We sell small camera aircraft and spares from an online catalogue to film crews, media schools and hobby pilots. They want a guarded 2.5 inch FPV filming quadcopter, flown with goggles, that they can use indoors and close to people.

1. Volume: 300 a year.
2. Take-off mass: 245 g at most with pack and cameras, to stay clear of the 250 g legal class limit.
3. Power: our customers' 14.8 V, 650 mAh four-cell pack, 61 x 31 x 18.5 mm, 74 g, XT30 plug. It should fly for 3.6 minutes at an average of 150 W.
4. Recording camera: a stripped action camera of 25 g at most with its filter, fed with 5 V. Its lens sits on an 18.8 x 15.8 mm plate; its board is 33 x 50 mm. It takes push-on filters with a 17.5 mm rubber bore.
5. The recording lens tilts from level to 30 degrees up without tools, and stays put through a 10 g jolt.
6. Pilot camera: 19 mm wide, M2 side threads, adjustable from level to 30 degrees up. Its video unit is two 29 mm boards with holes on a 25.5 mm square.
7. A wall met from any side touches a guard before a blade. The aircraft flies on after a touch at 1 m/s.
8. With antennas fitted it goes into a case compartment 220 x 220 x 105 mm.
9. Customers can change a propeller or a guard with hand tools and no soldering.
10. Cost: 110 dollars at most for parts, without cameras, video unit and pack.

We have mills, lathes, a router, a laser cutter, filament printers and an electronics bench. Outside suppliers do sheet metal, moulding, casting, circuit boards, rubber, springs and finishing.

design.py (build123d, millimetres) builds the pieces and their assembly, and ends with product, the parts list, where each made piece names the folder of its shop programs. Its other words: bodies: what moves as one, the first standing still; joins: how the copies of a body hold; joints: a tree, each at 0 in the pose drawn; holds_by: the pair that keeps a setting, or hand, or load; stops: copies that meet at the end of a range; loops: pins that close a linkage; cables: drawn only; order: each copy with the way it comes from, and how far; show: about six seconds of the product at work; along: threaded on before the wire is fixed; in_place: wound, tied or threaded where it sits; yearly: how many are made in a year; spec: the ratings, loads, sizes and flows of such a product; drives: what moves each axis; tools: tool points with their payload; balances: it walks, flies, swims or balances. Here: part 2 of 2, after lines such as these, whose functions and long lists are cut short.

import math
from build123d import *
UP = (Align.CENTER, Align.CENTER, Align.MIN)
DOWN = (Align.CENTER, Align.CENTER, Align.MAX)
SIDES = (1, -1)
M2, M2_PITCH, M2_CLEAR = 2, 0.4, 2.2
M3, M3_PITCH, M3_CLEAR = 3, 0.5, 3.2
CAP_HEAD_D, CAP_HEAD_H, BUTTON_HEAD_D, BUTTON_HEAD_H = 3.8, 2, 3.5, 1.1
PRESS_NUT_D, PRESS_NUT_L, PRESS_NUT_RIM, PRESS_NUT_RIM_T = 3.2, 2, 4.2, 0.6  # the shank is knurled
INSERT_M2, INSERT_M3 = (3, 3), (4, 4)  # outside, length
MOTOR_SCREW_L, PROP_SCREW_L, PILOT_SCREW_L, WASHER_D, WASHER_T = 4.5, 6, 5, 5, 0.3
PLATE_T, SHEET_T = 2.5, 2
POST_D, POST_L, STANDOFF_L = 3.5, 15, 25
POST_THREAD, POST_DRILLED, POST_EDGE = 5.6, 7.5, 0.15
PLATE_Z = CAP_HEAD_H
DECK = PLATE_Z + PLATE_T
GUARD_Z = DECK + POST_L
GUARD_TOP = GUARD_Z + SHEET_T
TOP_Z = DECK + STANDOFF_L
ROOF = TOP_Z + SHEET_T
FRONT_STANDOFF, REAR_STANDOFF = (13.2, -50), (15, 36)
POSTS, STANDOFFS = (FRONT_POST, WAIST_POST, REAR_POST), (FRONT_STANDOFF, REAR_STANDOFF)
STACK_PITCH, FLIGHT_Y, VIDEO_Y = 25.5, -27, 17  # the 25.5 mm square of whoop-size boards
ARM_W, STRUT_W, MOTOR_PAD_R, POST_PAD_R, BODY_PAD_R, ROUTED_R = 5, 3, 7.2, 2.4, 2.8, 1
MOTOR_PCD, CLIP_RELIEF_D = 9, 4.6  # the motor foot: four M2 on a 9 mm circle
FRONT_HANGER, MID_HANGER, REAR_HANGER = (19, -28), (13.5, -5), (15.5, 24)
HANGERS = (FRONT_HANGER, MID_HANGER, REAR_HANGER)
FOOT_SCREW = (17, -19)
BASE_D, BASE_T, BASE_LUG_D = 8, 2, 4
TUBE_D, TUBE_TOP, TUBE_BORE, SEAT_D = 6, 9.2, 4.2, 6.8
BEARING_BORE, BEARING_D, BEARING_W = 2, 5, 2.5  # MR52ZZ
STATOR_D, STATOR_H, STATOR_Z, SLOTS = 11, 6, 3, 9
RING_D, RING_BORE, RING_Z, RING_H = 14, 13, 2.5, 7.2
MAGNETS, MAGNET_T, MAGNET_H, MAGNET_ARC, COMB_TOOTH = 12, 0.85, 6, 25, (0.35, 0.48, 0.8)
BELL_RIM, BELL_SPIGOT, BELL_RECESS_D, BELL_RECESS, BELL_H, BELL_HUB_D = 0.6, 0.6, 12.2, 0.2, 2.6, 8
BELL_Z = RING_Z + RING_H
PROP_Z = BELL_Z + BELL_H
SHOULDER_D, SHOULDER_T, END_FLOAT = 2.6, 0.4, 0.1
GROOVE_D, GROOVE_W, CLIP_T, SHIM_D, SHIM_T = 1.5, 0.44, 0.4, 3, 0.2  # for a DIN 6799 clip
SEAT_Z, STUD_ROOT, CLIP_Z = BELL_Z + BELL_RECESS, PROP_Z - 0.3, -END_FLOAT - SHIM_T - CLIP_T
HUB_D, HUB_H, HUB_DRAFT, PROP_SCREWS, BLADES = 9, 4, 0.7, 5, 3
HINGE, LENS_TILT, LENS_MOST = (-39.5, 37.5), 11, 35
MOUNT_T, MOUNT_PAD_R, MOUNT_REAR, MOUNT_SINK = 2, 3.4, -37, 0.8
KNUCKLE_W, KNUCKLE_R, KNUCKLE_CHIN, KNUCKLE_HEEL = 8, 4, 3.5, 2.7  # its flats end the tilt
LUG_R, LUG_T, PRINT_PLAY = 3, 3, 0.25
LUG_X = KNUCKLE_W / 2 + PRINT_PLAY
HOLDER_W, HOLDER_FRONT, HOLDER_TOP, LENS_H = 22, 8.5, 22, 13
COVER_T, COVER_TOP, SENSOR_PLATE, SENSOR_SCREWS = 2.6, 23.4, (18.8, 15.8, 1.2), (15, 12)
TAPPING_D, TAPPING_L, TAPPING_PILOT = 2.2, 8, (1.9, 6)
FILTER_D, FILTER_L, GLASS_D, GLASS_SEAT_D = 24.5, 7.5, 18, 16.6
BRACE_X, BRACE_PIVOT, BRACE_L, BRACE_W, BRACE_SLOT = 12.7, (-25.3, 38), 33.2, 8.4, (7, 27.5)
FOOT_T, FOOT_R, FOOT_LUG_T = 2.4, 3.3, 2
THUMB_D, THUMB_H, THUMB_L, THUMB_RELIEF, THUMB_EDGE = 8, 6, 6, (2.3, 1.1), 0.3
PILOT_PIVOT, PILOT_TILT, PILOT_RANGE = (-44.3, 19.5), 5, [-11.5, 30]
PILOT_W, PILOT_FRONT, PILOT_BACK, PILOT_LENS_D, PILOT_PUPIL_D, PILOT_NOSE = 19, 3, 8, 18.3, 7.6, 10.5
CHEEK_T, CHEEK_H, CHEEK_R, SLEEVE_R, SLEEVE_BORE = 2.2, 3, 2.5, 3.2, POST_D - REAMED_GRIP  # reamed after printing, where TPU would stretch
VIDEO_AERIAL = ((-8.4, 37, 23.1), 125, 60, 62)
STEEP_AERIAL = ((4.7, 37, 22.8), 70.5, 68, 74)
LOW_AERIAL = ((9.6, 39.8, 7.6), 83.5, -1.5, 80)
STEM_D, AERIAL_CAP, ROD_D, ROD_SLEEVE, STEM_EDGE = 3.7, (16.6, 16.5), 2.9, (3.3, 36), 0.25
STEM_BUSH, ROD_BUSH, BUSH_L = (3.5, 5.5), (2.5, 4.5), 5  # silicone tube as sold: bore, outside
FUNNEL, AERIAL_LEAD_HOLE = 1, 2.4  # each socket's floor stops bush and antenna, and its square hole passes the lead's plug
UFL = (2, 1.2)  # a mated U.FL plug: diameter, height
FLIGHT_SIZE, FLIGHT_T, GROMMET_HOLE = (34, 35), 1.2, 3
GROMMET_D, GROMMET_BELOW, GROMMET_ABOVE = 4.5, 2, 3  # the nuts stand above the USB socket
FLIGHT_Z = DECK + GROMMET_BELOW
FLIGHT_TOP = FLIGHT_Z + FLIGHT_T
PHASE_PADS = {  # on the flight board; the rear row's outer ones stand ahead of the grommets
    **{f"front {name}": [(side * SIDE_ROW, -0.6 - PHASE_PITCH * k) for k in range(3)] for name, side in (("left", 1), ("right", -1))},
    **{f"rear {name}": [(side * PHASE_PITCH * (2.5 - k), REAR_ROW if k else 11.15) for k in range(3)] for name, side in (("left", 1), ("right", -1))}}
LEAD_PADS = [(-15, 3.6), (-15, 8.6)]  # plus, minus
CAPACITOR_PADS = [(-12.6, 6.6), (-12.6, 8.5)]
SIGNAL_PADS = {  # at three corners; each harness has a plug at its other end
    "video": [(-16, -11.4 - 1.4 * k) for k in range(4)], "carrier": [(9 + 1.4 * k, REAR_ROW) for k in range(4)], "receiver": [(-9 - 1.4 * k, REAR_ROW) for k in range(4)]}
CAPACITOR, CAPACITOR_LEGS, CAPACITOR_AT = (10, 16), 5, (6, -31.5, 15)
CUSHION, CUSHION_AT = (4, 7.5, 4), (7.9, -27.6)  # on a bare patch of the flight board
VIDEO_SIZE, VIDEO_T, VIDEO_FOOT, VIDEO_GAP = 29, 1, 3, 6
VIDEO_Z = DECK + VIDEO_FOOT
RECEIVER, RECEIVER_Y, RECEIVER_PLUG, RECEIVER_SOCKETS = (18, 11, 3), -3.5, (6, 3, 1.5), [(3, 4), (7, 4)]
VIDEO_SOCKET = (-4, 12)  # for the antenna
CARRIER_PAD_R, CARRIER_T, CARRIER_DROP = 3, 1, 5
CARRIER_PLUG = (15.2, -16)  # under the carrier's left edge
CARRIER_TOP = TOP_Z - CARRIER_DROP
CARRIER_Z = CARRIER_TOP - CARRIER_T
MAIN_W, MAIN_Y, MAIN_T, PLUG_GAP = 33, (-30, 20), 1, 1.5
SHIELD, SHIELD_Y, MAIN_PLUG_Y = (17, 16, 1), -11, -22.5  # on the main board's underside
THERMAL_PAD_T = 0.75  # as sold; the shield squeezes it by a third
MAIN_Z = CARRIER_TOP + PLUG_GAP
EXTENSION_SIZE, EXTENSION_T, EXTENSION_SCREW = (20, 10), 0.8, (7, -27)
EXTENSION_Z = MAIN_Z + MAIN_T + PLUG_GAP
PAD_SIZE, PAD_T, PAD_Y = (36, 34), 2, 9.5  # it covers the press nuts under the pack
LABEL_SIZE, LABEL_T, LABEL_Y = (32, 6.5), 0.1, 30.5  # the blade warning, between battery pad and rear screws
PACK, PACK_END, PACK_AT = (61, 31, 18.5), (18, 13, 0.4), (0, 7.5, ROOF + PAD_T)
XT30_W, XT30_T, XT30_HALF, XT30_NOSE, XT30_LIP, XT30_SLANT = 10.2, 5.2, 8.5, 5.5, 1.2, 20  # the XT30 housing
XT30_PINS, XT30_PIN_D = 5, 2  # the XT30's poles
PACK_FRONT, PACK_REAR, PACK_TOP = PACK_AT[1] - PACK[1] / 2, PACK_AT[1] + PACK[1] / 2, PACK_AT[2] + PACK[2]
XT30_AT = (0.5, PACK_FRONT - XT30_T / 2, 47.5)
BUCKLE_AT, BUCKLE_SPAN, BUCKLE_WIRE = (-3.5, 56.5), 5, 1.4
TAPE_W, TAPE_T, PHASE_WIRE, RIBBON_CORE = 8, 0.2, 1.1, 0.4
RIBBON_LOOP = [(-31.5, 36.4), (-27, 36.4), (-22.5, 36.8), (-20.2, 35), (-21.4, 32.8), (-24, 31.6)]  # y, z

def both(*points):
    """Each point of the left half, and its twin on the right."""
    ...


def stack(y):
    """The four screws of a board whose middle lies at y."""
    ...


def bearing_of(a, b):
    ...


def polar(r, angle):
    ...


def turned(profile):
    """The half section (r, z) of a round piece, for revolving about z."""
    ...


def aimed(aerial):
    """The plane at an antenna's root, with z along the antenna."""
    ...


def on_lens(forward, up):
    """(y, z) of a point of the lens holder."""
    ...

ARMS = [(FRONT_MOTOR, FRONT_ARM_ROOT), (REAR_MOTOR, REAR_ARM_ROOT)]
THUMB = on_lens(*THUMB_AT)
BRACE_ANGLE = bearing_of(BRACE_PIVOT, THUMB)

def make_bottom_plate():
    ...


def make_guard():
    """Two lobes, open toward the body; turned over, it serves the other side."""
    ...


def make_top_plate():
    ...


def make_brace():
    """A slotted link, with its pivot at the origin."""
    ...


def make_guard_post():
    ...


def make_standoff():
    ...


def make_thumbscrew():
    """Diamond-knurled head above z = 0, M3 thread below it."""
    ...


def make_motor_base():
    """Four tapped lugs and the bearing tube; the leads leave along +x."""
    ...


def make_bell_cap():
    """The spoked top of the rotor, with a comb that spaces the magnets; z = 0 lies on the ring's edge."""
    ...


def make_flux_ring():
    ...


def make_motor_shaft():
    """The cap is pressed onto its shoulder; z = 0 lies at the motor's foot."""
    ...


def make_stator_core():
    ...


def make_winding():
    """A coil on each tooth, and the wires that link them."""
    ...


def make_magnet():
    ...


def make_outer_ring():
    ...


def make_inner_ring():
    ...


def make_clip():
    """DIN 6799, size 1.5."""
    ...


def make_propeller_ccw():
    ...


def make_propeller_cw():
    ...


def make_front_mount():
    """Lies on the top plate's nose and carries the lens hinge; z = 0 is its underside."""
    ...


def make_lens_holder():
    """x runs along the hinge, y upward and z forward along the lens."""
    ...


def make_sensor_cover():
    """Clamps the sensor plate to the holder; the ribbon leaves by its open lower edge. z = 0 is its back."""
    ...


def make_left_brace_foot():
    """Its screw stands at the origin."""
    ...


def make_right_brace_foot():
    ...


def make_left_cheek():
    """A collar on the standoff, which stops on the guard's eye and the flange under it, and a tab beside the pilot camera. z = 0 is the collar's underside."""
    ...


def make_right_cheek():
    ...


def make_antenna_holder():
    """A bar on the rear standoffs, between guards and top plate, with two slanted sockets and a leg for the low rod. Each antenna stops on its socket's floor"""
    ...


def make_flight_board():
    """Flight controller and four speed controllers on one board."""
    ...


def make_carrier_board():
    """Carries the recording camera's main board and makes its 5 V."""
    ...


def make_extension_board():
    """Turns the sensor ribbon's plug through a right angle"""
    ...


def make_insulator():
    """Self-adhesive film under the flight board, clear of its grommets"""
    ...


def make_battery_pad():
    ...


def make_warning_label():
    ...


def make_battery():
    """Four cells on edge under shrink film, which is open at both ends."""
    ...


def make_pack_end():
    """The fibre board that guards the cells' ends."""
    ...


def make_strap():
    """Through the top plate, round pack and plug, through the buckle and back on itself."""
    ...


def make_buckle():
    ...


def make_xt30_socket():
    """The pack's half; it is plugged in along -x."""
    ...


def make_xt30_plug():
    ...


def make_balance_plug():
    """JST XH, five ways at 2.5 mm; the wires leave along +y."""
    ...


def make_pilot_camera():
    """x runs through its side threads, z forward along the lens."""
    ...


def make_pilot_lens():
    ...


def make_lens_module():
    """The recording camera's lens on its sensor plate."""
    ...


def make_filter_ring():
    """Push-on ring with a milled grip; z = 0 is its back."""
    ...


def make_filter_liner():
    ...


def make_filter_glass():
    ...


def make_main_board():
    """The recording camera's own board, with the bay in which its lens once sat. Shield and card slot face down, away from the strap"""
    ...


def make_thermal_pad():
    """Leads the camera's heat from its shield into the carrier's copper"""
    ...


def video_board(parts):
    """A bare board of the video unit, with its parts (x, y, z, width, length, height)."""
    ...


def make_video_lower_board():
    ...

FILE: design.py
def make_video_upper_board():
    rows = [(13.2, 2.4 * k, -0.9, 1.8, 1.3, 0.9) for k in range(-3, 4)] + [(-14.2, 1.1 * k - 5.2, VIDEO_T, 0.5, 0.5, 0.9) for k in range(-3, 4)]
    bare = video_board([(2, 0, VIDEO_T, 17, 19, 1.8), (0, 0, -2, 20, 20, 2), (12.7, 0, VIDEO_T, 3, 14, 1.2), (-12.5, -5.2, VIDEO_T, 3, 8, 1.2), *rows]).part
    with BuildPart() as board:
        add(bare)
        with Locations((*VIDEO_SOCKET, VIDEO_T)):
            Cylinder(UFL[0] / 2, UFL[1], align=UP)
        mouth = Plane((-VIDEO_SIZE / 2 - 0.5, 4, VIDEO_T + 1.5), x_dir=(0, 1, 0), z_dir=(1, 0, 0))
        with BuildSketch(mouth):  # USB-C socket
            SlotOverall(8.9, 3.2)
        extrude(amount=7.3)
        with BuildSketch(mouth):
            SlotOverall(8.3, 2.6)
        extrude(amount=6, mode=Mode.SUBTRACT)
    return board.part


def make_receiver():
    """Its harness plugs in on top, its antennas on the bare rear edge"""
    width, length, height = RECEIVER
    with BuildPart() as receiver:
        Box(width, length, 1, align=UP)
        with Locations((0, -1.5)):
            Box(width, length - 3, height, align=UP)
        fillet(receiver.edges().filter_by(Axis.X).group_by(Axis.Z)[-1], 0.8)
        with Locations(*[(*at, 1) for at in RECEIVER_SOCKETS]):
            Cylinder(UFL[0] / 2, UFL[1], align=UP)
        with Locations((0, 0, height)):
            Box(*RECEIVER_PLUG, align=UP)
    return receiver.part


def make_capacitor():
    """z = 0 is its vented top; the legs are cropped for two wires."""
    d, length = CAPACITOR
    with BuildPart() as capacitor:
        Cylinder(d / 2, length, align=UP)
        fillet(capacitor.edges().filter_by(GeomType.CIRCLE), 0.6)
        Cylinder(d / 2 - 1.2, 0.2, align=UP, mode=Mode.SUBTRACT)
        with PolarLocations(0, 2, angular_range=180):
            Box(d - 3, 0.4, 0.4, align=UP, mode=Mode.SUBTRACT)
        with Locations((0, 0, length)), GridLocations(CAPACITOR_LEGS, 0, 2, 1):
            Cylinder(0.3, 1, align=UP)
    return capacitor.part


def make_cushion():
    """Double-sided foam tape on the flight board, as the capacitor beds into it"""
    with BuildPart() as cushion:
        Box(*CUSHION, align=UP)
        with Locations((CAPACITOR_AT[0] - CUSHION_AT[0], 0, CAPACITOR_AT[2] - FLIGHT_TOP)):
            Cylinder(CAPACITOR[0] / 2, CUSHION[1], rotation=(90, 0, 0), mode=Mode.SUBTRACT)
    return cushion.part


def make_video_antenna():
    length, (d, height) = VIDEO_AERIAL[3], AERIAL_CAP
    neck = length - height
    with BuildPart() as antenna:
        revolve(turned([
            (0, 0), (STEM_D / 2 - STEM_EDGE, 0), (STEM_D / 2, 3 * STEM_EDGE), (STEM_D / 2, neck - 4), (3, neck - 3.5), (3, neck - 1.5), (5, neck), (d / 2, neck),
            (d / 2 - 0.3, length), (0, length)]), Axis.Z)
        fillet([e for e in antenna.edges().filter_by(GeomType.CIRCLE) if e.radius > d / 2 - 1], 1.2)
    return antenna.part


def rod_antenna(length):
    d, sleeve = ROD_SLEEVE
    with BuildPart() as rod:
        revolve(turned([(0, 0), (ROD_D / 2 - STEM_EDGE, 0), (ROD_D / 2, 3 * STEM_EDGE), (ROD_D / 2, length - sleeve), (d / 2, length - sleeve), (d / 2, length), (0, length)]), Axis.Z)
    return rod.part


def make_steep_antenna():
    return rod_antenna(STEEP_AERIAL[3])


def make_low_antenna():
    return rod_antenna(LOW_AERIAL[3])


def make_tape():
    """Two turns of cloth tape round an arm and its three wires; x runs along the arm."""
    w, wires, top = ARM_W / 2, 1.5 * PHASE_WIRE + 0.2, PHASE_WIRE + 0.2
    with BuildPart() as tape:
        with BuildSketch(Plane.YZ) as section:
            Polygon((-w, -PLATE_T), (w, -PLATE_T), (w, 0), (wires, top), (-wires, top), (-w, 0), align=None)
            inside = section.sketch_local
            offset(amount=TAPE_T)
            add(inside, mode=Mode.SUBTRACT)
        extrude(amount=TAPE_W / 2, both=True)
    return tape.part


# ---------------------------------------------------------------- standard parts

def tube(bore, outside, length):
    with BuildPart() as part:
        with BuildSketch():
            Circle(outside / 2)
            Circle(bore / 2, mode=Mode.SUBTRACT)
        extrude(amount=length)
    return part.part


def make_cap_screw(length):
    """ISO 4762, M2."""
    with BuildPart() as screw:
        Cylinder(CAP_HEAD_D / 2, CAP_HEAD_H, align=UP)
        chamfer(screw.edges().sort_by(Axis.Z)[-1], 0.15)
        Cylinder(M2 / 2, length, align=DOWN)
        with BuildSketch(Plane.XY.offset(CAP_HEAD_H)):
            RegularPolygon(0.75, 6, major_radius=False)
        extrude(amount=-1.1, mode=Mode.SUBTRACT)
    return screw.part


def make_button_screw(length):
    """Button head with a hexagon socket, M2."""
    with BuildPart() as screw:
        with BuildSketch(Plane.XZ):
            with BuildLine():
                Polyline((0.9, BUTTON_HEAD_H), (0, BUTTON_HEAD_H), (0, -length), (M2 / 2, -length), (M2 / 2, 0), (BUTTON_HEAD_D / 2, 0), (BUTTON_HEAD_D / 2, 0.25))
                RadiusArc((BUTTON_HEAD_D / 2, 0.25), (0.9, BUTTON_HEAD_H), -1.5)
            make_face()
        revolve(axis=Axis.Z)
        with BuildSketch(Plane.XY.offset(BUTTON_HEAD_H)):
            RegularPolygon(0.65, 6, major_radius=False)
        extrude(amount=-0.8, mode=Mode.SUBTRACT)
    return screw.part


def make_tapping_screw():
    with BuildPart() as screw:
        revolve(turned([(0, -TAPPING_L), (0.2, -TAPPING_L), (TAPPING_D / 2, 1.8 - TAPPING_L), (TAPPING_D / 2, 0), (2.1, 0), (2.1, 1.1), (1.4, 1.8), (0, 1.8)]), Axis.Z)
    return screw.part


def make_nut(collar=0):
    """M2; with a collar it is a nylon-insert nut."""
    with BuildPart() as nut:
        with BuildSketch():
            RegularPolygon(2, 6, major_radius=False)
        extrude(amount=1.6)
        if collar:
            Cylinder(1.9, 1.6 + collar, align=UP)
        Hole(M2 / 2)
    return nut.part


def make_press_nut():
    """Its rim lies on z = 0, its knurled shank points down."""
    with BuildPart() as nut:
        Cylinder(PRESS_NUT_RIM / 2, PRESS_NUT_RIM_T, align=UP)
        Cylinder(PRESS_NUT_D / 2, PRESS_NUT_L, align=DOWN)
        Hole(M2 / 2)
    return nut.part


def make_insert(thread, size):
    with BuildPart() as insert:
        Cylinder(size[0] / 2, size[1], align=DOWN)
        Hole(thread / 2)
    return insert.part


def make_grommet():
    r, waist, top = GROMMET_D / 2, GROMMET_HOLE / 2, GROMMET_BELOW + FLIGHT_T
    with BuildPart() as grommet:
        revolve(turned([(M2 / 2, 0), (r, 0), (r, GROMMET_BELOW), (waist, GROMMET_BELOW), (waist, top), (r, top), (r, top + GROMMET_ABOVE), (M2 / 2, top + GROMMET_ABOVE)]), Axis.Z)
    return grommet.part


# ---------------------------------------------------------------- places

def at(points, z, down=False):
    return [Location((x, y, z), (180 * down, 0, 0)) for x, y in points]


def sideways(x, y, z, way=1):
    """Places on both sides of the aircraft, with z pointing outward (way = 1) or inward."""
    return [Location((side * x, y, z), (0, 90 * side * way, 0)) for side in SIDES]


ROTORS = {  # side, arm, angle of the first blade
    "front left": (1, ARMS[0], 329), "front right": (-1, ARMS[0], 199), "rear left": (1, ARMS[1], 282), "rear right": (-1, ARMS[1], 36)}
MOTORS = [Location((s * m[0], m[1], DECK), bearing_of((s * m[0], m[1]), (s * root[0], root[1]))) for s, (m, root), _ in ROTORS.values()]
BELLS = [Location((s * m[0], m[1], DECK), angle) for s, (m, _), angle in ROTORS.values()]
TAPE_AT = [17, 17, 25, 25]  # from each motor along its arm
BEARING_Z = (0, TUBE_TOP - BEARING_W)
LENS = Location((0, *HINGE), (90 - LENS_TILT, 0, 0))
PILOT = Location((0, *PILOT_PIVOT), (90 - PILOT_TILT, 0, 0))
BRACES = [Plane.YZ.offset(x).location * Location(BRACE_PIVOT, BRACE_ANGLE) for x in (BRACE_X, -BRACE_X - SHEET_T)]
XT30 = Location(XT30_AT, (0, -XT30_SLANT, 0))
BALANCE = Location((25, -5.5, 58.5)) * Rot(0, 25, 0) * Rot(55, 0, 0)
VIDEO_UPPER_Z = VIDEO_Z + VIDEO_T + VIDEO_GAP
VIDEO_PLUG_Z = VIDEO_UPPER_Z + VIDEO_T + 1.2
GROMMET_TOP = FLIGHT_TOP + GROMMET_ABOVE

if __name__ == "__main__":
    guard, post, standoff, brace, thumbscrew = make_guard(), make_guard_post(), make_standoff(), make_brace(), make_thumbscrew()
    base, bell_cap, ring, shaft, magnet = make_motor_base(), make_bell_cap(), make_flux_ring(), make_motor_shaft(), make_magnet()
    core, winding, clip, prop_cw, prop_ccw = make_stator_core(), make_winding(), make_clip(), make_propeller_cw(), make_propeller_ccw()
    outer_ring, inner_ring = make_outer_ring(), make_inner_ring()
    shim, collar = tube(BEARING_BORE + 0.05, SHIM_D, SHIM_T), tube(BEARING_BORE + 0.05, SHIM_D, SEAT_Z - SHOULDER_T - TUBE_TOP)
    cap_screw = {length: make_cap_screw(length) for length in (MOTOR_SCREW_L, PILOT_SCREW_L, 6, 12, 16)}
    button_screw = {length: make_button_screw(length) for length in (5, 6, 8)}
    spacer = {length: tube(M2_CLEAR, 4, length) for length in (PLUG_GAP, 2.5, VIDEO_FOOT, CARRIER_DROP)}
    video_spacer, nut, lock_nut, press_nut = tube(M2_CLEAR, 3.5, VIDEO_GAP), make_nut(), make_nut(0.6), make_press_nut()
    hinge_insert, thumb_insert = make_insert(M2, INSERT_M2), make_insert(M3, INSERT_M3)
    washer, stem_bush, rod_bush = tube(M2_CLEAR, WASHER_D, WASHER_T), tube(*STEM_BUSH, BUSH_L), tube(*ROD_BUSH, BUSH_L)
    tapping_screw, grommet, tape, pack_end = make_tapping_screw(), make_grommet(), make_tape(), make_pack_end()
    assembly = Compound(children=[
        Location((0, 0, PLATE_Z)) * make_bottom_plate(),  # Bottom plate-1
        Location((0, 0, GUARD_Z)) * guard,  # Guard-1
        Location((0, 0, GUARD_TOP), (0, 180, 0)) * guard,  # Guard-2
        Location((0, 0, TOP_Z)) * make_top_plate(),  # Top plate-1
        *[p * post for p in at(both(*POSTS), DECK)],  # Guard post
        *[p * standoff for p in at(both(*STANDOFFS), DECK)],  # Standoff
        *[p * cap_screw[6] for p in at(both(*POSTS, *STANDOFFS), PLATE_Z, down=True)],  # Cap screw M2x6
        *[p * button_screw[6] for p in at(both(*POSTS), GUARD_TOP) + at(both(REAR_STANDOFF), ROOF)],  # Button screw M2x6
        *[p * base for p in MOTORS],  # Motor base
        *[p * Pos(Z=STATOR_Z) * core for p in MOTORS],  # Stator core
        *[p * Pos(Z=STATOR_Z) * winding for p in MOTORS],  # Stator winding
        *[p * Pos(Z=z) * outer_ring for p in MOTORS for z in BEARING_Z],  # Bearing outer ring
        *[p * Pos(Z=z) * inner_ring for p in BELLS for z in BEARING_Z],  # Bearing inner ring
        *[p * Pos(Z=BELL_Z) * bell_cap for p in BELLS],  # Bell cap
        *[p * Pos(Z=RING_Z) * ring for p in BELLS],  # Flux ring
        *[p * Location((0, 0, STATOR_Z), 360 / MAGNETS * k) * magnet for p in BELLS for k in range(MAGNETS)],  # Magnet
        *[p * shaft for p in BELLS],  # Motor shaft
        *[p * Pos(Z=TUBE_TOP) * collar for p in BELLS],  # Bell spacer
        *[p * Pos(Z=CLIP_Z + CLIP_T) * shim for p in BELLS],  # Shim
        *[p * Pos(Z=CLIP_Z) * clip for p in BELLS],  # Clip
        *[p * q * cap_screw[MOTOR_SCREW_L] for p in MOTORS for q in at([polar(MOTOR_PCD / 2, 45 + 90 * k) for k in range(4)], -PLATE_T, down=True)],  # Motor screw
        *[p * Pos(Z=PROP_Z) * prop_cw for p in (BELLS[0], BELLS[3])],  # Propeller CW
        *[p * Pos(Z=PROP_Z) * prop_ccw for p in (BELLS[1], BELLS[2])],  # Propeller CCW
        *[p * q * cap_screw[PROP_SCREW_L] for p in BELLS for q in at(both((PROP_SCREWS / 2, 0)), PROP_Z + HUB_H)],  # Propeller screw
        *[p * Pos(x) * tape for p, x in zip(MOTORS, TAPE_AT)],  # Tape
        Location((0, 0, DECK)) * make_insulator(),  # Insulator-1
        Location((0, FLIGHT_Y, FLIGHT_Z)) * make_flight_board(),  # Flight board-1
        *[p * grommet for p in at(stack(FLIGHT_Y), DECK)],  # Grommet
        *[p * cap_screw[12] for p in at(stack(FLIGHT_Y), PLATE_Z, down=True)],  # Cap screw M2x12
        Location(CAPACITOR_AT, (-90, 0, 0)) * make_capacitor(),  # Capacitor-1
        Location((*CUSHION_AT, FLIGHT_TOP)) * make_cushion(),  # Cushion-1
        Location((0, RECEIVER_Y, DECK)) * make_receiver(),  # Receiver-1
        Location((0, VIDEO_Y, VIDEO_Z)) * make_video_lower_board(),  # Video lower board-1
        Location((0, VIDEO_Y, VIDEO_UPPER_Z)) * make_video_upper_board(),  # Video upper board-1
        *[p * spacer[VIDEO_FOOT] for p in at(stack(VIDEO_Y), DECK)],  # Spacer 3
        *[p * video_spacer for p in at(stack(VIDEO_Y), VIDEO_Z + VIDEO_T)],  # Video spacer
        *[p * cap_screw[16] for p in at(stack(VIDEO_Y), PLATE_Z, down=True)],  # Cap screw M2x16
        *[p * nut for p in at(stack(VIDEO_Y), VIDEO_UPPER_Z + VIDEO_T) + at(both(EXTENSION_SCREW), CARRIER_Z, down=True)],  # Nut
        PILOT * make_pilot_camera(),  # Pilot camera-1
        PILOT * Pos(Z=PILOT_NOSE - 1.5) * make_pilot_lens(),  # Pilot lens-1
        Location((*FRONT_STANDOFF, GUARD_TOP)) * make_left_cheek(),  # Left cheek-1
        Location((-FRONT_STANDOFF[0], FRONT_STANDOFF[1], GUARD_TOP)) * make_right_cheek(),  # Right cheek-1
        *[p * washer for p in sideways(PILOT_W / 2 + CHEEK_T, *PILOT_PIVOT)],  # Washer
        *[p * cap_screw[PILOT_SCREW_L] for p in sideways(PILOT_W / 2 + CHEEK_T + WASHER_T, *PILOT_PIVOT)],  # Pilot screw
        Location() * make_antenna_holder(),  # Antenna holder-1
        aimed(VIDEO_AERIAL).location * make_video_antenna(),  # Video antenna-1
        aimed(STEEP_AERIAL).location * make_steep_antenna(),  # Steep antenna-1
        aimed(LOW_AERIAL).location * make_low_antenna(),  # Low antenna-1
        aimed(VIDEO_AERIAL).location * Pos(Z=FUNNEL) * stem_bush,  # Stem bush-1
        *[aimed(aerial).location * Pos(Z=FUNNEL) * rod_bush for aerial in (STEEP_AERIAL, LOW_AERIAL)],  # Rod bush
        *[p * press_nut for p in at(both(*HANGERS), ROOF) + at(both(FOOT_SCREW), ROOF + FOOT_T)],  # Press nut
        Location((0, 0, CARRIER_Z)) * make_carrier_board(),  # Carrier board-1
        Location((0, SHIELD_Y, CARRIER_TOP)) * make_thermal_pad(),  # Thermal pad-1
        Location((0, 0, MAIN_Z)) * make_main_board(),  # Camera main board-1
        Location((0, EXTENSION_SCREW[1], EXTENSION_Z)) * make_extension_board(),  # Extension board-1
        *[p * spacer[CARRIER_DROP] for p in at(both(FRONT_HANGER, REAR_HANGER), CARRIER_TOP)],  # Spacer 5
        *[p * spacer[PLUG_GAP] for p in at(both(MID_HANGER, EXTENSION_SCREW), CARRIER_TOP) + at(both(EXTENSION_SCREW), MAIN_Z + MAIN_T)],  # Spacer 1.5
        *[p * spacer[2.5] for p in at(both(MID_HANGER), MAIN_Z + MAIN_T)],  # Spacer 2.5
        *[p * button_screw[8] for p in at(both(*HANGERS), CARRIER_Z, down=True) + at(both(EXTENSION_SCREW), EXTENSION_Z + EXTENSION_T)],  # Button screw M2x8
        *[p * button_screw[6] for p in at(both(FRONT_STANDOFF), ROOF + MOUNT_T - MOUNT_SINK)],  # Button screw M2x6
        Location((0, 0, ROOF)) * make_front_mount(),  # Front mount-1
        *[p * hinge_insert for p in sideways(KNUCKLE_W / 2, *HINGE)],  # Insert M2
        *[p * washer for p in sideways(LUG_X + LUG_T, *HINGE) + sideways(BRACE_X, *BRACE_PIVOT, way=-1)],  # Friction washer
        *[p * cap_screw[6] for p in sideways(LUG_X + LUG_T + WASHER_T, *HINGE)],  # Cap screw M2x6
        LENS * make_lens_holder(),  # Lens holder-1
        LENS * Pos(0, LENS_H, -LUG_R) * make_lens_module(),  # Lens module-1
        LENS * Pos(Z=-LUG_R - COVER_T) * make_sensor_cover(),  # Sensor cover-1
        *[LENS * Pos(0, LENS_H) * p * tapping_screw for p in at(both(*[(SENSOR_SCREWS[0] / 2, s * SENSOR_SCREWS[1] / 2) for s in SIDES]), -LUG_R - COVER_T, down=True)],  # Tapping screw
        LENS * Pos(0, LENS_H, HOLDER_FRONT) * make_filter_ring(),  # Filter ring-1
        LENS * Pos(0, LENS_H, HOLDER_FRONT) * make_filter_liner(),  # Filter liner-1
        LENS * Pos(0, LENS_H, HOLDER_FRONT + FILTER_L - 1.5) * make_filter_glass(),  # Filter glass-1
        *[p * thumb_insert for p in sideways(BRACE_X, *THUMB)],  # Insert M3
        *[p * thumbscrew for p in sideways(BRACE_X + SHEET_T, *THUMB)],  # Thumbscrew
        *[p * brace for p in BRACES],  # Brace
        Location((*FOOT_SCREW, ROOF)) * make_left_brace_foot(),  # Left brace foot-1
        Location((-FOOT_SCREW[0], FOOT_SCREW[1], ROOF)) * make_right_brace_foot(),  # Right brace foot-1
        *[p * button_screw[5] for p in at(both(FOOT_SCREW), TOP_Z, down=True)],  # Button screw M2x5
        *[p * button_screw[8] for p in sideways(BRACE_X + SHEET_T + FOOT_LUG_T, *BRACE_PIVOT)],  # Button screw M2x8
        *[p * lock_nut for p in sideways(BRACE_X - WASHER_T, *BRACE_PIVOT, way=-1) + at(stack(FLIGHT_Y), GROMMET_TOP)],  # Lock nut
        Location((0, PAD_Y, ROOF)) * make_battery_pad(),  # Battery pad-1
        Location((0, LABEL_Y, ROOF)) * make_warning_label(),  # Warning label-1
        Location(PACK_AT) * make_battery(),  # Battery-1
        *[p * pack_end for p in sideways(PACK[0] / 2 - PACK_END[2] - 0.1, PACK_AT[1], PACK_AT[2] + PACK[2] / 2)],  # Pack end
        XT30 * make_xt30_socket(),  # XT30 socket-1
        XT30 * make_xt30_plug(),  # XT30 plug-1
        BALANCE * make_balance_plug(),  # Balance plug-1
        Location() * make_strap(),  # Strap-1
        Location((0, *BUCKLE_AT)) * make_buckle(),  # Buckle-1
    ])


# ---------------------------------------------------------------- wiring

RED, BLACK = "#d8303c plastic", "black rubber"


def headings(spots):
    ways = [(b - a).normalized() for a, b in zip(spots, spots[1:])]
    return [(a + b).normalized() for a, b in zip(ways[:1] + ways, ways + ways[-1:])]


def cable(d, finish, *points):
    """A cable through points of the frame, or (body, point) on another body."""
    bodies = [p[0] if isinstance(p[0], str) else "frame" for p in points]
    spots = [Vector(p[1] if isinstance(p[0], str) else p) for p in points]
    return {"d": d, "finish": finish, "through": [[body, [round(v, 2) for v in p], [round(v, 3) for v in way]] for body, p, way in zip(bodies, spots, headings(spots))]}


def spot(place, *point):
    return tuple((place * Pos(*point)).position)


def twisted(line, radius, start, twist):
    """One wire of a bundle: it lies at the angle start round the line, and turns by twist from point to point."""
    spots = [Vector(p) for p in line]
    return [spot(Plane(p, x_dir=way.cross(Axis.Z.direction), z_dir=way).location, *polar(radius, start + twist * n)) for n, (p, way) in enumerate(zip(spots, headings(spots)))]


def into_pad(pad, *lean):
    """The last two points of a wire that comes down to a pad of the flight board."""
    end = Vector(pad[0], FLIGHT_Y + pad[1], FLIGHT_TOP)
    return [tuple(end + lean), tuple(end)]


def phase_wires():
    wires, low = [], PHASE_WIRE / 2 + 0.05
    for (name, (side, _, _)), motor in zip(ROTORS.items(), MOTORS):
        for k, pad in enumerate(PHASE_PADS[name]):
            lane = (1 - k) * PHASE_WIRE * (side if "rear" in name else 1)
            if name == "front left":  # over the USB socket, clear of its plug
                runs, lean = (26, 35), (0.2, 1.4 + 0.3 * k, 3.6 + 0.6 * k)
                way = [(20.5 + 0.4 * k, -15.1 + 1.1 * k, 6), (18 + 0.3 * k, -14.6 + 1.15 * k, 9.8), (17.2, -17.2 + 0.7 * k, 13.4 + 0.9 * k), (16.6, -22 - k, 13.8 + 1.2 * k)]
            elif name == "front right":  # outside the battery leads
                runs, lean = (22, 25), (-1.2, 0.3, 2.8)
                way = [(-29, -20.5 - 1.4 * k, 6), (-24, -23.5 - 2.6 * k, 9.5), (-20, -26.6 - 3.5 * k, 11.5)]
            else:
                runs, lean = (30, 38), (0.2 * side, 0.8, 2.4) if k else (-side, 1, 3)
                way = [(19.5 - 1.1 * k, 5 + 0.5 * k, 5.3), (17.5 - k, -1.5 + 0.6 * k, 7.3), (12.5 - 1.8 * k, -6.2 + k, 11)]
                way += [(7.2 - 3.7 * (k - 1), -7.6, 11.6)] if k else [(8.4, -8.6, 12.2), (7.6, -12, 12.2)]
                way = [(side * x, y, z) for x, y, z in way]
            arm = [spot(motor, 4.4, 0.7 * lane, STATOR_Z - 0.6), spot(motor, 7, lane, 1.1), *[spot(motor, run, lane, low) for run in (10, 13, *runs)]]
            wires.append(cable(PHASE_WIRE, BLACK, *arm, *way, *into_pad(pad, *lean)))
    return wires


def video_harness():
    """Four wires twisted together along the right side."""
    line = [(-16.8, -37.5, 14.6), (-16.4, -33, 16.8), (-16, -28, 18), (-15.5, -23, 18.5), (-15.5, -18, 19), (-15.5, -13, 19.5), (-15.3, -7, 20.3), (-14.5, -1, 20.5)]
    return [cable(1, colour, *into_pad(pad, -0.4, 0.3 * k - 0.4, 3 + 0.5 * k)[::-1], *twisted(line, 0.85, 90 * k + 30, 50), (-12.7, 6.5 + 1.4 * k, 19 + 0.7 * k), (-12.5, 9 + 1.8 * k, VIDEO_PLUG_Z))
            for k, (colour, pad) in enumerate(zip((RED, BLACK, "#e8c040 plastic", "white plastic"), SIGNAL_PADS["video"]))]


def signal_harnesses():
    """Four wires to the carrier's plug, whose rearmost pin takes pack voltage, and four to the receiver's."""
    wires, (plug_x, plug_y), plug_z, socket_z = [], CARRIER_PLUG, CARRIER_Z - 1.5, DECK + RECEIVER[2] + RECEIVER_PLUG[2]
    for k in range(4):
        lane = k - 1.5
        wires.append(cable(0.8, BLACK, *into_pad(SIGNAL_PADS["carrier"][k], 0.4, 0, 3.4)[::-1], (14.5 + 0.6 * lane, -10.2, 15 - 0.8 * lane), (20.5, -10.6, 17.6 - 0.9 * lane),
                           (23.4, -13.3 - 0.5 * lane, 20 - 0.9 * lane), (22, plug_y - 0.8 * lane, plug_z - 0.3 - 0.6 * lane), (plug_x + 2.6, plug_y - lane, plug_z)))
        wires.append(cable(0.8, RED if k == 3 else BLACK, *into_pad(SIGNAL_PADS["receiver"][k], -0.3, 0, 3.4)[::-1], (-9.6 - 0.7 * lane, -8.6, 15 + 0.7 * lane),
                           (-4, -4.8, 15.2 + 0.9 * lane), (lane - 0.2, RECEIVER_Y, 12.4 + 0.3 * lane), (lane, RECEIVER_Y, socket_z)))
    return wires

def capacitor_leads():
    (x, y, z), (plus, minus), leg = CAPACITOR_AT, CAPACITOR_PADS, CAPACITOR_LEGS / 2
    y += CAPACITOR[1]
    return [cable(1.1, RED, (x - leg, y, z), (x - leg - 1.8, y + 2.2, z), (-3, y + 1.8, z - 0.5), (-7.5, -17, 13.5), *into_pad(plus, 0.8, 0.7, 3.3)),
            cable(1.1, BLACK, (x + leg, y, z), (x + leg - 2, y + 3.5, z), (-1, y + 4.5, z), (-8.5, -15.5, 14), *into_pad(minus, 1, 1, 3.6))]


def ribbons():
    """From the sensor to the extension board, with a loop that gives 12 mm for tilting and plugging; and between the video boards."""
    cores = []
    for x in (RIBBON_CORE * (k - 5.5) for k in range(12)):
        cores += [
            cable(RIBBON_CORE, "#b87420 plastic", ("lens", spot(LENS, x, LENS_H - SENSOR_PLATE[1] / 2, -LUG_R - 0.7)), ("lens", spot(LENS, x, KNUCKLE_R - 0.3, -LUG_R - 0.9)),
                  *[(x, y, z) for y, z in RIBBON_LOOP], (x, EXTENSION_SCREW[1], EXTENSION_Z + EXTENSION_T + PLUG_GAP)),
            cable(RIBBON_CORE, BLACK, (x, VIDEO_Y + 13.5, VIDEO_Z + VIDEO_T), (x, VIDEO_Y + 15.5, VIDEO_Z + VIDEO_T + VIDEO_GAP / 2), (x, VIDEO_Y + 13.5, VIDEO_UPPER_Z))]
    return cores


def battery_leads():
    """The pack's two leads and the aircraft's, each in a shrink sleeve at the XT30; and the pack's five balance leads."""
    end, (plus, minus) = PACK[0] / 2, LEAD_PADS
    cup = lambda way, pole, run=0: spot(XT30, way * (XT30_HALF + run), 0, -pole * XT30_PINS / 2)
    sleeved = {(1, 1): [cup(1, 1), cup(1, 1, 3), (20, -11.3, 50)], (1, -1): [cup(1, -1), cup(1, -1, 3), (20, -11.6, 55.2)],
               **{(-1, pole): [cup(-1, pole), cup(-1, pole, 6)] for pole in SIDES}}
    leads = [cable(3.3 if way > 0 else 2.8, RED if pole > 0 else BLACK, *points) for (way, pole), points in sleeved.items()] + [
        cable(2.8, RED, *sleeved[1, 1], (end - 1.2, -10.2, 52), (end + 3.2, -4.5, 53.3), (end + 3.2, 2, 52), (end - 0.5, 7, 49)),
        cable(2.8, BLACK, *sleeved[1, -1], (end, -11, 58), (end + 5, -5, 59), (end + 4, 2.5, 56.5), (end - 1, 7, PACK_TOP)),
        cable(2.2, BLACK, *sleeved[-1, 1], (-23, -10, 34), (-25.5, -9, 24.5), (-23, -14, 18), (-18.8, -20, 15), *into_pad(plus, -0.9, 0.8, 4)),
        cable(2.2, BLACK, *sleeved[-1, -1], (-24.5, -10, 38), (-28, -6.5, 25), (-25, -8.5, 16.5), (-19.8, -14, 13.5), *into_pad(minus, -1.4, 1.3, 3.6))]
    for k in range(5):
        x = 2.5 * (k - 2)
        top = Vector(spot(BALANCE, x, 10, 0))
        leads.append(cable(1.6, RED if k == 4 else BLACK, spot(BALANCE, x, 3.8, 0), spot(BALANCE, x, 7, 0), (top.X, top.Y + 3, top.Z),
                           (top.X - 1, 9, top.Z - 3), (24 + 1.2 * k, 11, 56), (24 + 1.2 * k, 11, PACK_TOP - 0.5)))
    return leads


def antenna_leads():
    """Each lies in slack bends from its U.FL socket to the hole in the holder"""
    tail = lambda aerial: [spot(aimed(aerial).location, 0, 0, -3), aerial[0]]
    x, y, z = VIDEO_SOCKET[0] + UFL[0] / 2, VIDEO_Y + VIDEO_SOCKET[1], VIDEO_UPPER_Z + VIDEO_T + UFL[1] / 2 + 0.1
    steep, low = ([(x, RECEIVER_Y + y + UFL[0] / 2, DECK + 1 + UFL[1] / 2), (x, 6.5, 5.3)] for x, y in RECEIVER_SOCKETS)
    return [cable(1.1, BLACK, (x, y, z), (0, y, z), (3.4, 31.2, 16.8), (2.6, 35.2, 15.2), (-1.5, 36.3, 14.4), (-5.5, 35.4, 16.4), *tail(VIDEO_AERIAL)),
            cable(0.8, BLACK, *steep, (-2, 13, 5.3), (1, 20, 5.3), (-2, 27, 5.3), (3, 33.5, 6.5), (5.3, 36, 13), *tail(STEEP_AERIAL)),
            cable(0.8, BLACK, *low, (2.5, 13, 5.3), (6.5, 19.5, 5.3), (3.5, 25.5, 5.3), (8, 31.5, 5.8), *tail(LOW_AERIAL))]


# Supply: the pack gives 14.8 V (16.8 V full), 17 A lasting and 29 A in bursts, through the XT30 to the flight board; unplugging isolates it.
#   As on all such aircraft it has no switch, fuse or cut-off, which would drop it from the air: the board measures volts and amperes and warns the pilot.
#   Pack voltage: four bridges, each by three wires to a motor (4 A lasting, capped at 7 A by the board's setting; at 9 A its switches would lose 0.8 W); the video unit, 0.5 A, by the twisted harness;
#     the carrier, 0.5 A, by its plug.
#   9 V, 0.1 A from the pack: the four gate drivers. Their inputs are pulled down, so the bridges are off while a controller is blank or in reset.
#   5 V, 1 A from the flight board's converter: 3.3 V for the bridge controllers and, through a diode, 4.5 V.
#   4.5 V, 0.3 A from that diode or from the USB socket's: the receiver, 0.1 A, and 3.3 V for processor and gyro. USB reaches nothing else.
#   5 V, 1.5 A from the carrier's converter: the recording camera's main board, 1 A, and by the ribbon its sensor.
#   The pilot camera is fed through its coaxial cable. The receiver's link disarms the motors on command or on loss of signal.
CABLES = phase_wires() + video_harness() + signal_harnesses() + capacitor_leads() + ribbons() + battery_leads() + antenna_leads() + [
    cable(1.6, BLACK, ("pilot camera", spot(PILOT, 0, 0, -PILOT_BACK)), ("pilot camera", spot(PILOT, 0, 0, -PILOT_BACK - 2)), (-1.5, -27, 18.8), (-6, -17, 19), (-4.5, -7.5, 19.2), (5, -3, 19.5),
          (12, 4, 20.3), (12.7, 9.5, 19.5), (12.7, 13, VIDEO_PLUG_Z))]  # its bow gives the pilot camera slack to tilt


# ---------------------------------------------------------------- product

def copies(name, *numbers):
    """copies("Nut", 1, 4) is Nut-1 to Nut-4."""
    return [f"{name}-{n}" for n in range(numbers[0], numbers[-1] + 1)]


def thread(male, d, pitch, start, end):
    return {"male": male, "d": d, "pitch": pitch, "from": list(start), "to": list(end)}


def put(names, way=(0, 0, 1), travel=30):
    return {"put": [names] if isinstance(names, str) else names, "from": [round(v, 4) for v in way], "travel": travel}


def from_sides(name, first, travel):
    return [put(f"{name}-{first + k}", (side, 0, 0), travel) for k, side in enumerate(SIDES)]


def made(name, material, finish, **more):
    return {name: {"folder": name.lower().replace(" ", "_"), "material": material, "finish": finish, **more}}


def bought(name, what, finish, grams, material, **more):
    """The grams include the leads that come with the part."""
    return {name: {"bought": what, "finish": finish, "grams": grams, "material": material, **more}}


def pillar_threads(length):
    return [thread(False, M2, M2_PITCH, (0, 0, z), (0, 0, z + way * POST_THREAD)) for z, way in ((0, 1), (length, -1))]


def bell_copies(k):
    return [f"{name}-{k}" for name in ("Bell cap", "Flux ring", "Motor shaft", "Bell spacer", "Shim", "Clip")] \
        + copies("Magnet", MAGNETS * (k - 1) + 1, MAGNETS * k) + copies("Bearing inner ring", 2 * k - 1, 2 * k)


def motor_copies(k):
    return [f"{name}-{k}" for name in ("Motor base", "Stator core", "Stator winding")] + copies("Bearing outer ring", 2 * k - 1, 2 * k) + bell_copies(k)


def tapped(places, low, high):
    return [thread(False, M2, M2_PITCH, (x, y, low), (x, y, high)) for x, y in places]


BELOW, LATERAL = (0, 0, -1), [1, 0, 0]
LENS_AHEAD, LENS_BEHIND, LENS_UP = (0, *polar(1, 180 - LENS_TILT)), (0, *polar(1, -LENS_TILT)), (0, *polar(1, 90 - LENS_TILT))
PROPELLERS = ["Propeller CW-1", "Propeller CCW-1", "Propeller CCW-2", "Propeller CW-2"]
FILTER_PARTS = ["Filter ring-1", "Filter liner-1", "Filter glass-1"]
AERIALS = [("Video antenna-1", "Stem bush-1", VIDEO_AERIAL), ("Steep antenna-1", "Rod bush-1", STEEP_AERIAL), ("Low antenna-1", "Rod bush-2", LOW_AERIAL)]
SPIN = {"front left": -1, "front right": 1, "rear left": 1, "rear right": -1}
LAMINATE, STRONG_LAMINATE = "phenolic laminate", "carbon laminate"  # the strong one takes a wall's touch
FILAMENT = "PETG"
CARBON, PRINTED, BLACK_ALLOY, COPPER_ALLOY = "#2c2c2e plastic", "#222224 plastic", "black anodised", "#c8603a anodised"
BATTERY = "LiPo battery pack 14.8 V 650 mAh, 4S, 75C"
MOTOR, PROPELLER = "brushless motor 1106, 4500 KV, 16.8 V 9 A, balanced", "three-blade propeller 2.5 inch, 1.5 bore, two M2 holes"
PILOT_CAMERA, VIDEO_UNIT = "digital FPV camera, 19 mm", "digital video transmitter module, two circuit boards, 7.4 to 26 V 7 W"
ACTION_CAMERA, FILTER, STRAP = "action camera without its case, 5 V 5 W", "neutral density filter, push-on, 24.5 mm", "hook-and-loop battery strap 12 x 200 with buckle"

product = {
    "name": "Guarded 2.5 inch FPV filming quadcopter",
    "yearly": 300,
    "pieces": {
        **made("Bottom plate", STRONG_LAMINATE, CARBON), **made("Guard", STRONG_LAMINATE, CARBON), **made("Top plate", LAMINATE, CARBON), **made("Brace", LAMINATE, CARBON),
        **made("Guard post", "aluminium 7075-T6", BLACK_ALLOY, threads=pillar_threads(POST_L)),
        **made("Standoff", "aluminium 7075-T6", BLACK_ALLOY, threads=pillar_threads(STANDOFF_L)),
        **made("Thumbscrew", "aluminium 7075-T6", "#d8244a anodised", threads=[thread(True, M3, M3_PITCH, (0, 0, -THUMB_RELIEF[1]), (0, 0, -THUMB_L))]),
        **made("Front mount", FILAMENT, PRINTED), **made("Lens holder", FILAMENT, PRINTED), **made("Sensor cover", FILAMENT, PRINTED),
        **made("Left brace foot", FILAMENT, PRINTED), **made("Right brace foot", FILAMENT, PRINTED),
        **made("Left cheek", FILAMENT, PRINTED), **made("Right cheek", FILAMENT, PRINTED), **made("Antenna holder", FILAMENT, PRINTED),
        **made("Flight board", "FR4", "black plastic"), **made("Carrier board", "FR4", "black plastic"), **made("Extension board", "FR4", "black plastic"),
        **made("Battery pad", "foam", "black foam"), **made("Insulator", "PET", "black plastic"),
        **bought("Motor base", MOTOR, COPPER_ALLOY, 0.6, "aluminium", threads=tapped([polar(MOTOR_PCD / 2, 45 + 90 * k) for k in range(4)], 0, BASE_T)),
        **bought("Bell cap", MOTOR, COPPER_ALLOY, 0.45, "aluminium", threads=tapped(both((PROP_SCREWS / 2, 0)), BELL_H, BELL_RECESS)),
        **bought("Flux ring", MOTOR, "blackened steel", 1.2, "steel"), **bought("Motor shaft", MOTOR, "stainless steel", 0.4, "stainless steel"),
        **bought("Stator core", MOTOR, "#3f6b3a paint", 1.7, "electrical steel"), **bought("Stator winding", MOTOR, "copper", 0.9, "copper"),
        **bought("Magnet", MOTOR, "nickel", 0.1, "neodymium"), **bought("Clip", MOTOR, "blackened steel", 0.02, "spring steel"),
        **bought("Bearing outer ring", MOTOR, "steel", 0.12, "bearing steel"), **bought("Bearing inner ring", MOTOR, "steel", 0.08, "bearing steel"),
        **bought("Bell spacer", MOTOR, "brass", 0.01, "brass"), **bought("Shim", MOTOR, "brass", 0.006, "brass"),
        **bought("Propeller CW", f"{PROPELLER}, clockwise", "clear", 0.8, "PC"), **bought("Propeller CCW", f"{PROPELLER}, anticlockwise", "clear", 0.8, "PC"),
        **bought("Battery", BATTERY, "#c4c7ca plastic", 72.5, "lithium polymer cells"), **bought("Pack end", BATTERY, "#2a2a2c plastic", 0.1, "card"),
        **bought("XT30 socket", "XT30 connector pair, 30 A", "#f0a040 plastic", 0.9, "PA6 and brass"),
        **bought("XT30 plug", "XT30 connector pair, 30 A", "#f0a040 plastic", 2.5, "PA6 and brass"),
        **bought("Balance plug", "JST XH plug, 5 ways", "white plastic", 0.4, "PA6"),
        **bought("Strap", STRAP, "black fabric", 2.2, "fabric"), **bought("Buckle", STRAP, "chrome", 0.5, "steel"),
        **bought("Pilot camera", PILOT_CAMERA, "black plastic", 8.2, "ABS and glass",
                 threads=[thread(False, M2, M2_PITCH, (side * PILOT_W / 2, 0, 0), (side * (PILOT_W / 2 - 3.5), 0, 0)) for side in SIDES]),
        **bought("Pilot lens", PILOT_CAMERA, "#59625f plastic", 0.6, "glass"),
        **bought("Lens module", ACTION_CAMERA, "black plastic", 10, "glass and plastic"), **bought("Camera main board", ACTION_CAMERA, "#27563a plastic", 10, "FR4"),
        **bought("Filter ring", FILTER, "#3a3a3c anodised", 2.8, "aluminium"), **bought("Filter liner", FILTER, BLACK, 0.4, "rubber"),
        **bought("Filter glass", FILTER, "#14161f plastic", 0.6, "glass"),
        **bought("Video lower board", VIDEO_UNIT, "#34353a plastic", 4.5, "FR4"), **bought("Video upper board", VIDEO_UNIT, "#34353a plastic", 5.5, "FR4"),
        **bought("Receiver", "radio receiver 5 V 0.5 W in shrink sleeve, on adhesive tape", "black plastic", 1, "FR4"),
        **bought("Capacitor", "electrolytic capacitor 470 uF 35 V low ESR, 10 x 16", "black plastic", 1.9, "aluminium"),
        **bought("Video antenna", "capped antenna 5.8 GHz, 62 mm, U.FL lead", "black plastic", 3, "ABS and coaxial cable"),
        **bought("Steep antenna", "receiver rod antenna, 74 mm, U.FL lead", "black plastic", 1.2, "PVC and coaxial cable"),
        **bought("Low antenna", "receiver rod antenna, 80 mm, U.FL lead", "black plastic", 1.3, "PVC and coaxial cable"),
        **bought("Stem bush", "silicone tube 3.5 x 5.5, cut to 5", BLACK, 0.1, "silicone"),
        **bought("Rod bush", "silicone tube 2.5 x 4.5, cut to 5", BLACK, 0.1, "silicone"),
        **bought("Cushion", "double-sided foam tape, 4 mm", "black foam", 0.05, "foam"), **bought("Thermal pad", f"self-adhesive thermal pad 15 x 15 x {THERMAL_PAD_T}, 20 Shore 00", "grey rubber", 0.45, "silicone"),
        **bought("Warning label", "printed self-adhesive label 32 x 6.5, BLADES CUT - KEEP HANDS AND FACE CLEAR", "#f0c020 plastic", 0.03, "PET"),
        **bought("Tape", "cloth tape, 8 mm", "black fabric", 0.05, "fabric"), **bought("Grommet", "damping grommet M2 for a 3 mm hole", "red rubber", 0.08, "silicone"),
        **{f"Cap screw M2x{n}": {"bought": f"ISO4762 M2x{n}", "finish": "blackened steel"} for n in (6, 12, 16)},
        **{f"Button screw M2x{n}": {"bought": f"button head socket screw M2 x {n}", "finish": finish, "material": "steel", "threads": [thread(True, M2, M2_PITCH, (0, 0, 0), (0, 0, -n))]}
           for n, finish in ((5, "blackened steel"), (6, "nickel"), (8, "blackened steel"))},
        **{name: {"bought": f"socket cap screw M2 x {n} with nylon locking patch", "finish": "blackened steel", "material": "steel", "threads": [thread(True, M2, M2_PITCH, (0, 0, 0), (0, 0, -n))]}
           for name, n in (("Motor screw", MOTOR_SCREW_L), ("Propeller screw", PROP_SCREW_L), ("Pilot screw", PILOT_SCREW_L))},
        "Tapping screw": {"bought": f"TAPPING {TAPPING_D}x{TAPPING_L}", "finish": "blackened steel"},
        "Nut": {"bought": "ISO4032 M2"}, "Lock nut": {"bought": "ISO10511 M2"}, "Washer": {"bought": "ISO7089 M2", "finish": "blackened steel"},
        "Friction washer": {"bought": "NYLON M2", "finish": "black plastic"}, "Insert M2": {"bought": "INSERT M2x3"}, "Insert M3": {"bought": "INSERT M3x4"},
        **bought("Press nut", "knurled press nut M2 for a 3.2 mm hole", "zinc steel", 0.1, "steel", threads=[thread(False, M2, M2_PITCH, (0, 0, PRESS_NUT_RIM_T), (0, 0, -PRESS_NUT_L))]),
        **{f"Spacer {n}": {"bought": f"round spacer M2 x {n}, bore 2.2, outside 4, nylon", "finish": "black plastic", "material": "PA6"} for n in (PLUG_GAP, 2.5, VIDEO_FOOT, CARRIER_DROP)},
        **bought("Video spacer", "round spacer M2 x 6, aluminium", BLACK_ALLOY, 0.1, "aluminium"),
    },
    "bodies": {
        "frame": ["Bottom plate-1"],
        **{f"{name} rotor": [*bell_copies(k), PROPELLERS[k - 1], *copies("Propeller screw", 2 * k - 1, 2 * k)] for k, name in enumerate(ROTORS, 1)},
        "lens": ["Lens holder-1", "Lens module-1", "Sensor cover-1", *FILTER_PARTS, *copies("Tapping screw", 1, 4), *copies("Insert M3", 1, 2), *copies("Thumbscrew", 1, 2)],
        "left brace": ["Brace-1"], "right brace": ["Brace-2"],
        "pilot camera": ["Pilot camera-1", "Pilot lens-1", *copies("Washer", 1, 2), *copies("Pilot screw", 1, 2)],
    },
    "joins": [
        *[[name, "Bottom plate-1", "glue"] for name in (*copies("Tape", 1, 4), "Insulator-1")], ["Thermal pad-1", "Carrier board-1", "glue"],
        *[[nut, "Top plate-1", "press"] for nut in copies("Press nut", 1, 6)],
        ["Press nut-7", "Left brace foot-1", "press"], ["Press nut-8", "Right brace foot-1", "press"],
        # the inserts are melted in with a hot tip
        *[[insert, "Front mount-1", "press"] for insert in copies("Insert M2", 1, 2)], *[[insert, "Lens holder-1", "press"] for insert in copies("Insert M3", 1, 2)],
        ["Left cheek-1", "Standoff-1", "press"], ["Right cheek-1", "Standoff-2", "press"],
        *[[name, "Antenna holder-1", "press"] for name in copies("Standoff", 3, 4)],
        *[[bush, name, "press"] for antenna, bush, _ in AERIALS for name in (antenna, "Antenna holder-1")], ["Filter liner-1", "Lens holder-1", "press"],
        *[["Cushion-1", name, "glue"] for name in ("Capacitor-1", "Flight board-1")],
        ["Receiver-1", "Bottom plate-1", "glue"], ["Battery pad-1", "Top plate-1", "glue"], ["Warning label-1", "Top plate-1", "glue"],
        *[[end, "Battery-1", "glue"] for end in copies("Pack end", 1, 2)],  # taped on under the film
        *[["Strap-1", name, "tie"] for name in ("Top plate-1", "Battery-1")],  # closed by hook and loop
    ],
    "joints": [
        *[{"name": f"{name} rotor", "type": "hinge", "on": "frame", "moves": f"{name} rotor", "at": list(spot(bell, 0, 0, TUBE_TOP / 2)), "axis": [0, 0, 1]} for name, bell in zip(ROTORS, BELLS)],
        {"name": "lens tilt", "type": "hinge", "on": "frame", "moves": "lens", "at": [0, *HINGE], "axis": [-1, 0, 0], "range": [-LENS_TILT, LENS_MOST - LENS_TILT],
         "holds_by": ["Thumbscrew-1", "Brace-1"]},
        *[{"name": f"{name} brace", "type": "hinge", "on": "frame", "moves": f"{name} brace", "at": [side * (BRACE_X + SHEET_T / 2), *BRACE_PIVOT], "axis": [-1, 0, 0]}
          for name, side in zip(("left", "right"), SIDES)],
        {"name": "pilot tilt", "type": "hinge", "on": "frame", "moves": "pilot camera", "at": [0, *PILOT_PIVOT], "axis": [-1, 0, 0], "range": PILOT_RANGE,
         "holds_by": ["Pilot camera-1", "Left cheek-1"]},
    ],
    "loops": [{"type": "slot", "between": [f"{name} brace", "lens"], "at": [side * (BRACE_X + SHEET_T / 2), *THUMB], "axis": LATERAL, "along": [0, *polar(1, BRACE_ANGLE)]}
              for name, side in zip(("left", "right"), SIDES)],
    "stops": [{"joint": "lens tilt", "at": end, "between": ["Lens holder-1", "Front mount-1"]} for end in (-LENS_TILT, LENS_MOST - LENS_TILT)],
    # 4500 KV is 2.1 mN m an ampere: 4 A lasting, 7 A at the flight board's cap, 50,000 rpm under load
    "drives": [{"joint": f"{name} rotor", "by": [f"Stator core-{k}", f"Flux ring-{k}"], "rated": 0.0085, "peak": 0.015, "speed": 300000} for k, name in enumerate(ROTORS, 1)],
    "tools": [{"on": "Lens holder-1", "at": [0, *on_lens(HOLDER_FRONT, LENS_H)], "payload_kg": 0.025}],
    "balances": True,
    "cables": CABLES,
    "order": [
        {"put": ["Bottom plate-1"]},
        *[put(motor_copies(k)) for k in range(1, 5)], put(copies("Motor screw", 1, 16), BELOW),
        put(copies("Guard post", 1, 6) + copies("Standoff", 1, 4)), put(copies("Cap screw M2x6", 1, 10), BELOW),
        put("Insulator-1"), put("Receiver-1"), put(copies("Cap screw M2x12", 1, 4) + copies("Cap screw M2x16", 1, 4), BELOW),
        {"group": "flight stack", "steps": [{"put": ["Flight board-1"]}, put(copies("Grommet", 1, 4), travel=8)]},
        put("@flight stack"), put(copies("Lock nut", 3, 6)), put("Cushion-1"), put("Capacitor-1"),
        {"put": copies("Tape", 1, 4), "in_place": "wound"},
        put(copies("Guard", 1, 2)), put(copies("Button screw M2x6", 1, 6)),
        # each bush goes on its antenna first; the receiver's leads are plugged in before the video unit covers them, the video lead after
        *[{"group": antenna, "steps": [{"put": [antenna]}, put(bush, -aimed(aerial).z_dir, 10)]} for antenna, bush, aerial in AERIALS],
        {"group": "tail", "steps": [{"put": ["Antenna holder-1"]}, *[put(f"@{antenna}", aimed(aerial).z_dir) for antenna, _, aerial in AERIALS]]},
        put("@tail"),
        put(copies("Spacer 3", 1, 4)), put("Video lower board-1"), put(copies("Video spacer", 1, 4)), put("Video upper board-1"), put(copies("Nut", 1, 4)),
        {"group": "nose", "steps": [{"put": ["Pilot camera-1", "Pilot lens-1"]}, put("Left cheek-1", (1, 0, 0)), put("Right cheek-1", (-1, 0, 0)),
                                    *from_sides("Washer", 1, 15), *from_sides("Pilot screw", 1, 15)]},
        put("@nose"),
        {"group": "lens", "steps": [
            {"put": ["Lens holder-1"]}, *from_sides("Insert M3", 1, 10), put("Lens module-1", LENS_BEHIND), put("Sensor cover-1", LENS_BEHIND),
            put(copies("Tapping screw", 1, 4), LENS_BEHIND)]},
        {"group": "mount", "steps": [{"put": ["Front mount-1"]}, *from_sides("Insert M2", 1, 20)]},
        {"group": "camera boards", "steps": [
            {"put": ["Carrier board-1"]}, put(copies("Spacer 1.5", 1, 4)), put("Thermal pad-1"), put("Camera main board-1"), put(copies("Spacer 1.5", 5, 6)), put("Extension board-1"),
            put(copies("Button screw M2x8", 7, 8)), put(copies("Nut", 5, 6), BELOW), put(copies("Spacer 5", 1, 4) + copies("Spacer 2.5", 1, 2))]},
        *[{"group": f"brace {k}", "steps": [
            {"put": [f"{name} brace foot-1"]}, put(f"Press nut-{6 + k}"), put(f"Brace-{k}", (-side, 0, 0)), put(f"Button screw M2x8-{8 + k}", (side, 0, 0)),
            put(f"Friction washer-{2 + k}", (-side, 0, 0)), put(f"Lock nut-{k}", (-side, 0, 0))]}
          for k, name, side in ((1, "Left", 1), (2, "Right", -1))],
        {"group": "top", "steps": [
            {"put": ["Top plate-1"]}, put(copies("Press nut", 1, 6)), put("@brace 1"), put("@brace 2"), put(copies("Button screw M2x5", 1, 2), BELOW), put("Battery pad-1"), put("Warning label-1"),
            put("@camera boards", BELOW), put(copies("Button screw M2x8", 1, 6), BELOW)]},
        put("@top"), put("@mount", (0, -1, 0)), put(copies("Button screw M2x6", 7, 8)), put(copies("Button screw M2x6", 9, 10), travel=12),
        put("@lens", LENS_UP, 40), *from_sides("Friction washer", 1, 20), *from_sides("Cap screw M2x6", 11, 20), *from_sides("Thumbscrew", 1, 15), put(FILTER_PARTS, LENS_AHEAD),
        put(PROPELLERS), put(copies("Propeller screw", 1, 8)), {"put": ["Strap-1", "Buckle-1"], "in_place": "threaded"},
        put(["Battery-1", *copies("Pack end", 1, 2)], LATERAL, 70), put(["XT30 socket-1", "XT30 plug-1"], LATERAL, 50), put("Balance plug-1"),
    ],
    "show": [
        {"move": {"lens tilt": LENS_MOST - LENS_TILT, "pilot tilt": 25}, "seconds": 1.2},
        {"move": {"lens tilt": 0, "pilot tilt": 10}, "seconds": 0.8},
        {"move": {f"{name} rotor": 2880 * way for name, way in SPIN.items()}, "seconds": 4, "steady": True},
    ],
    "spec": {"grams": 245, "volts": 14.8, "watts": 150, "run_hours": 0.06},
}
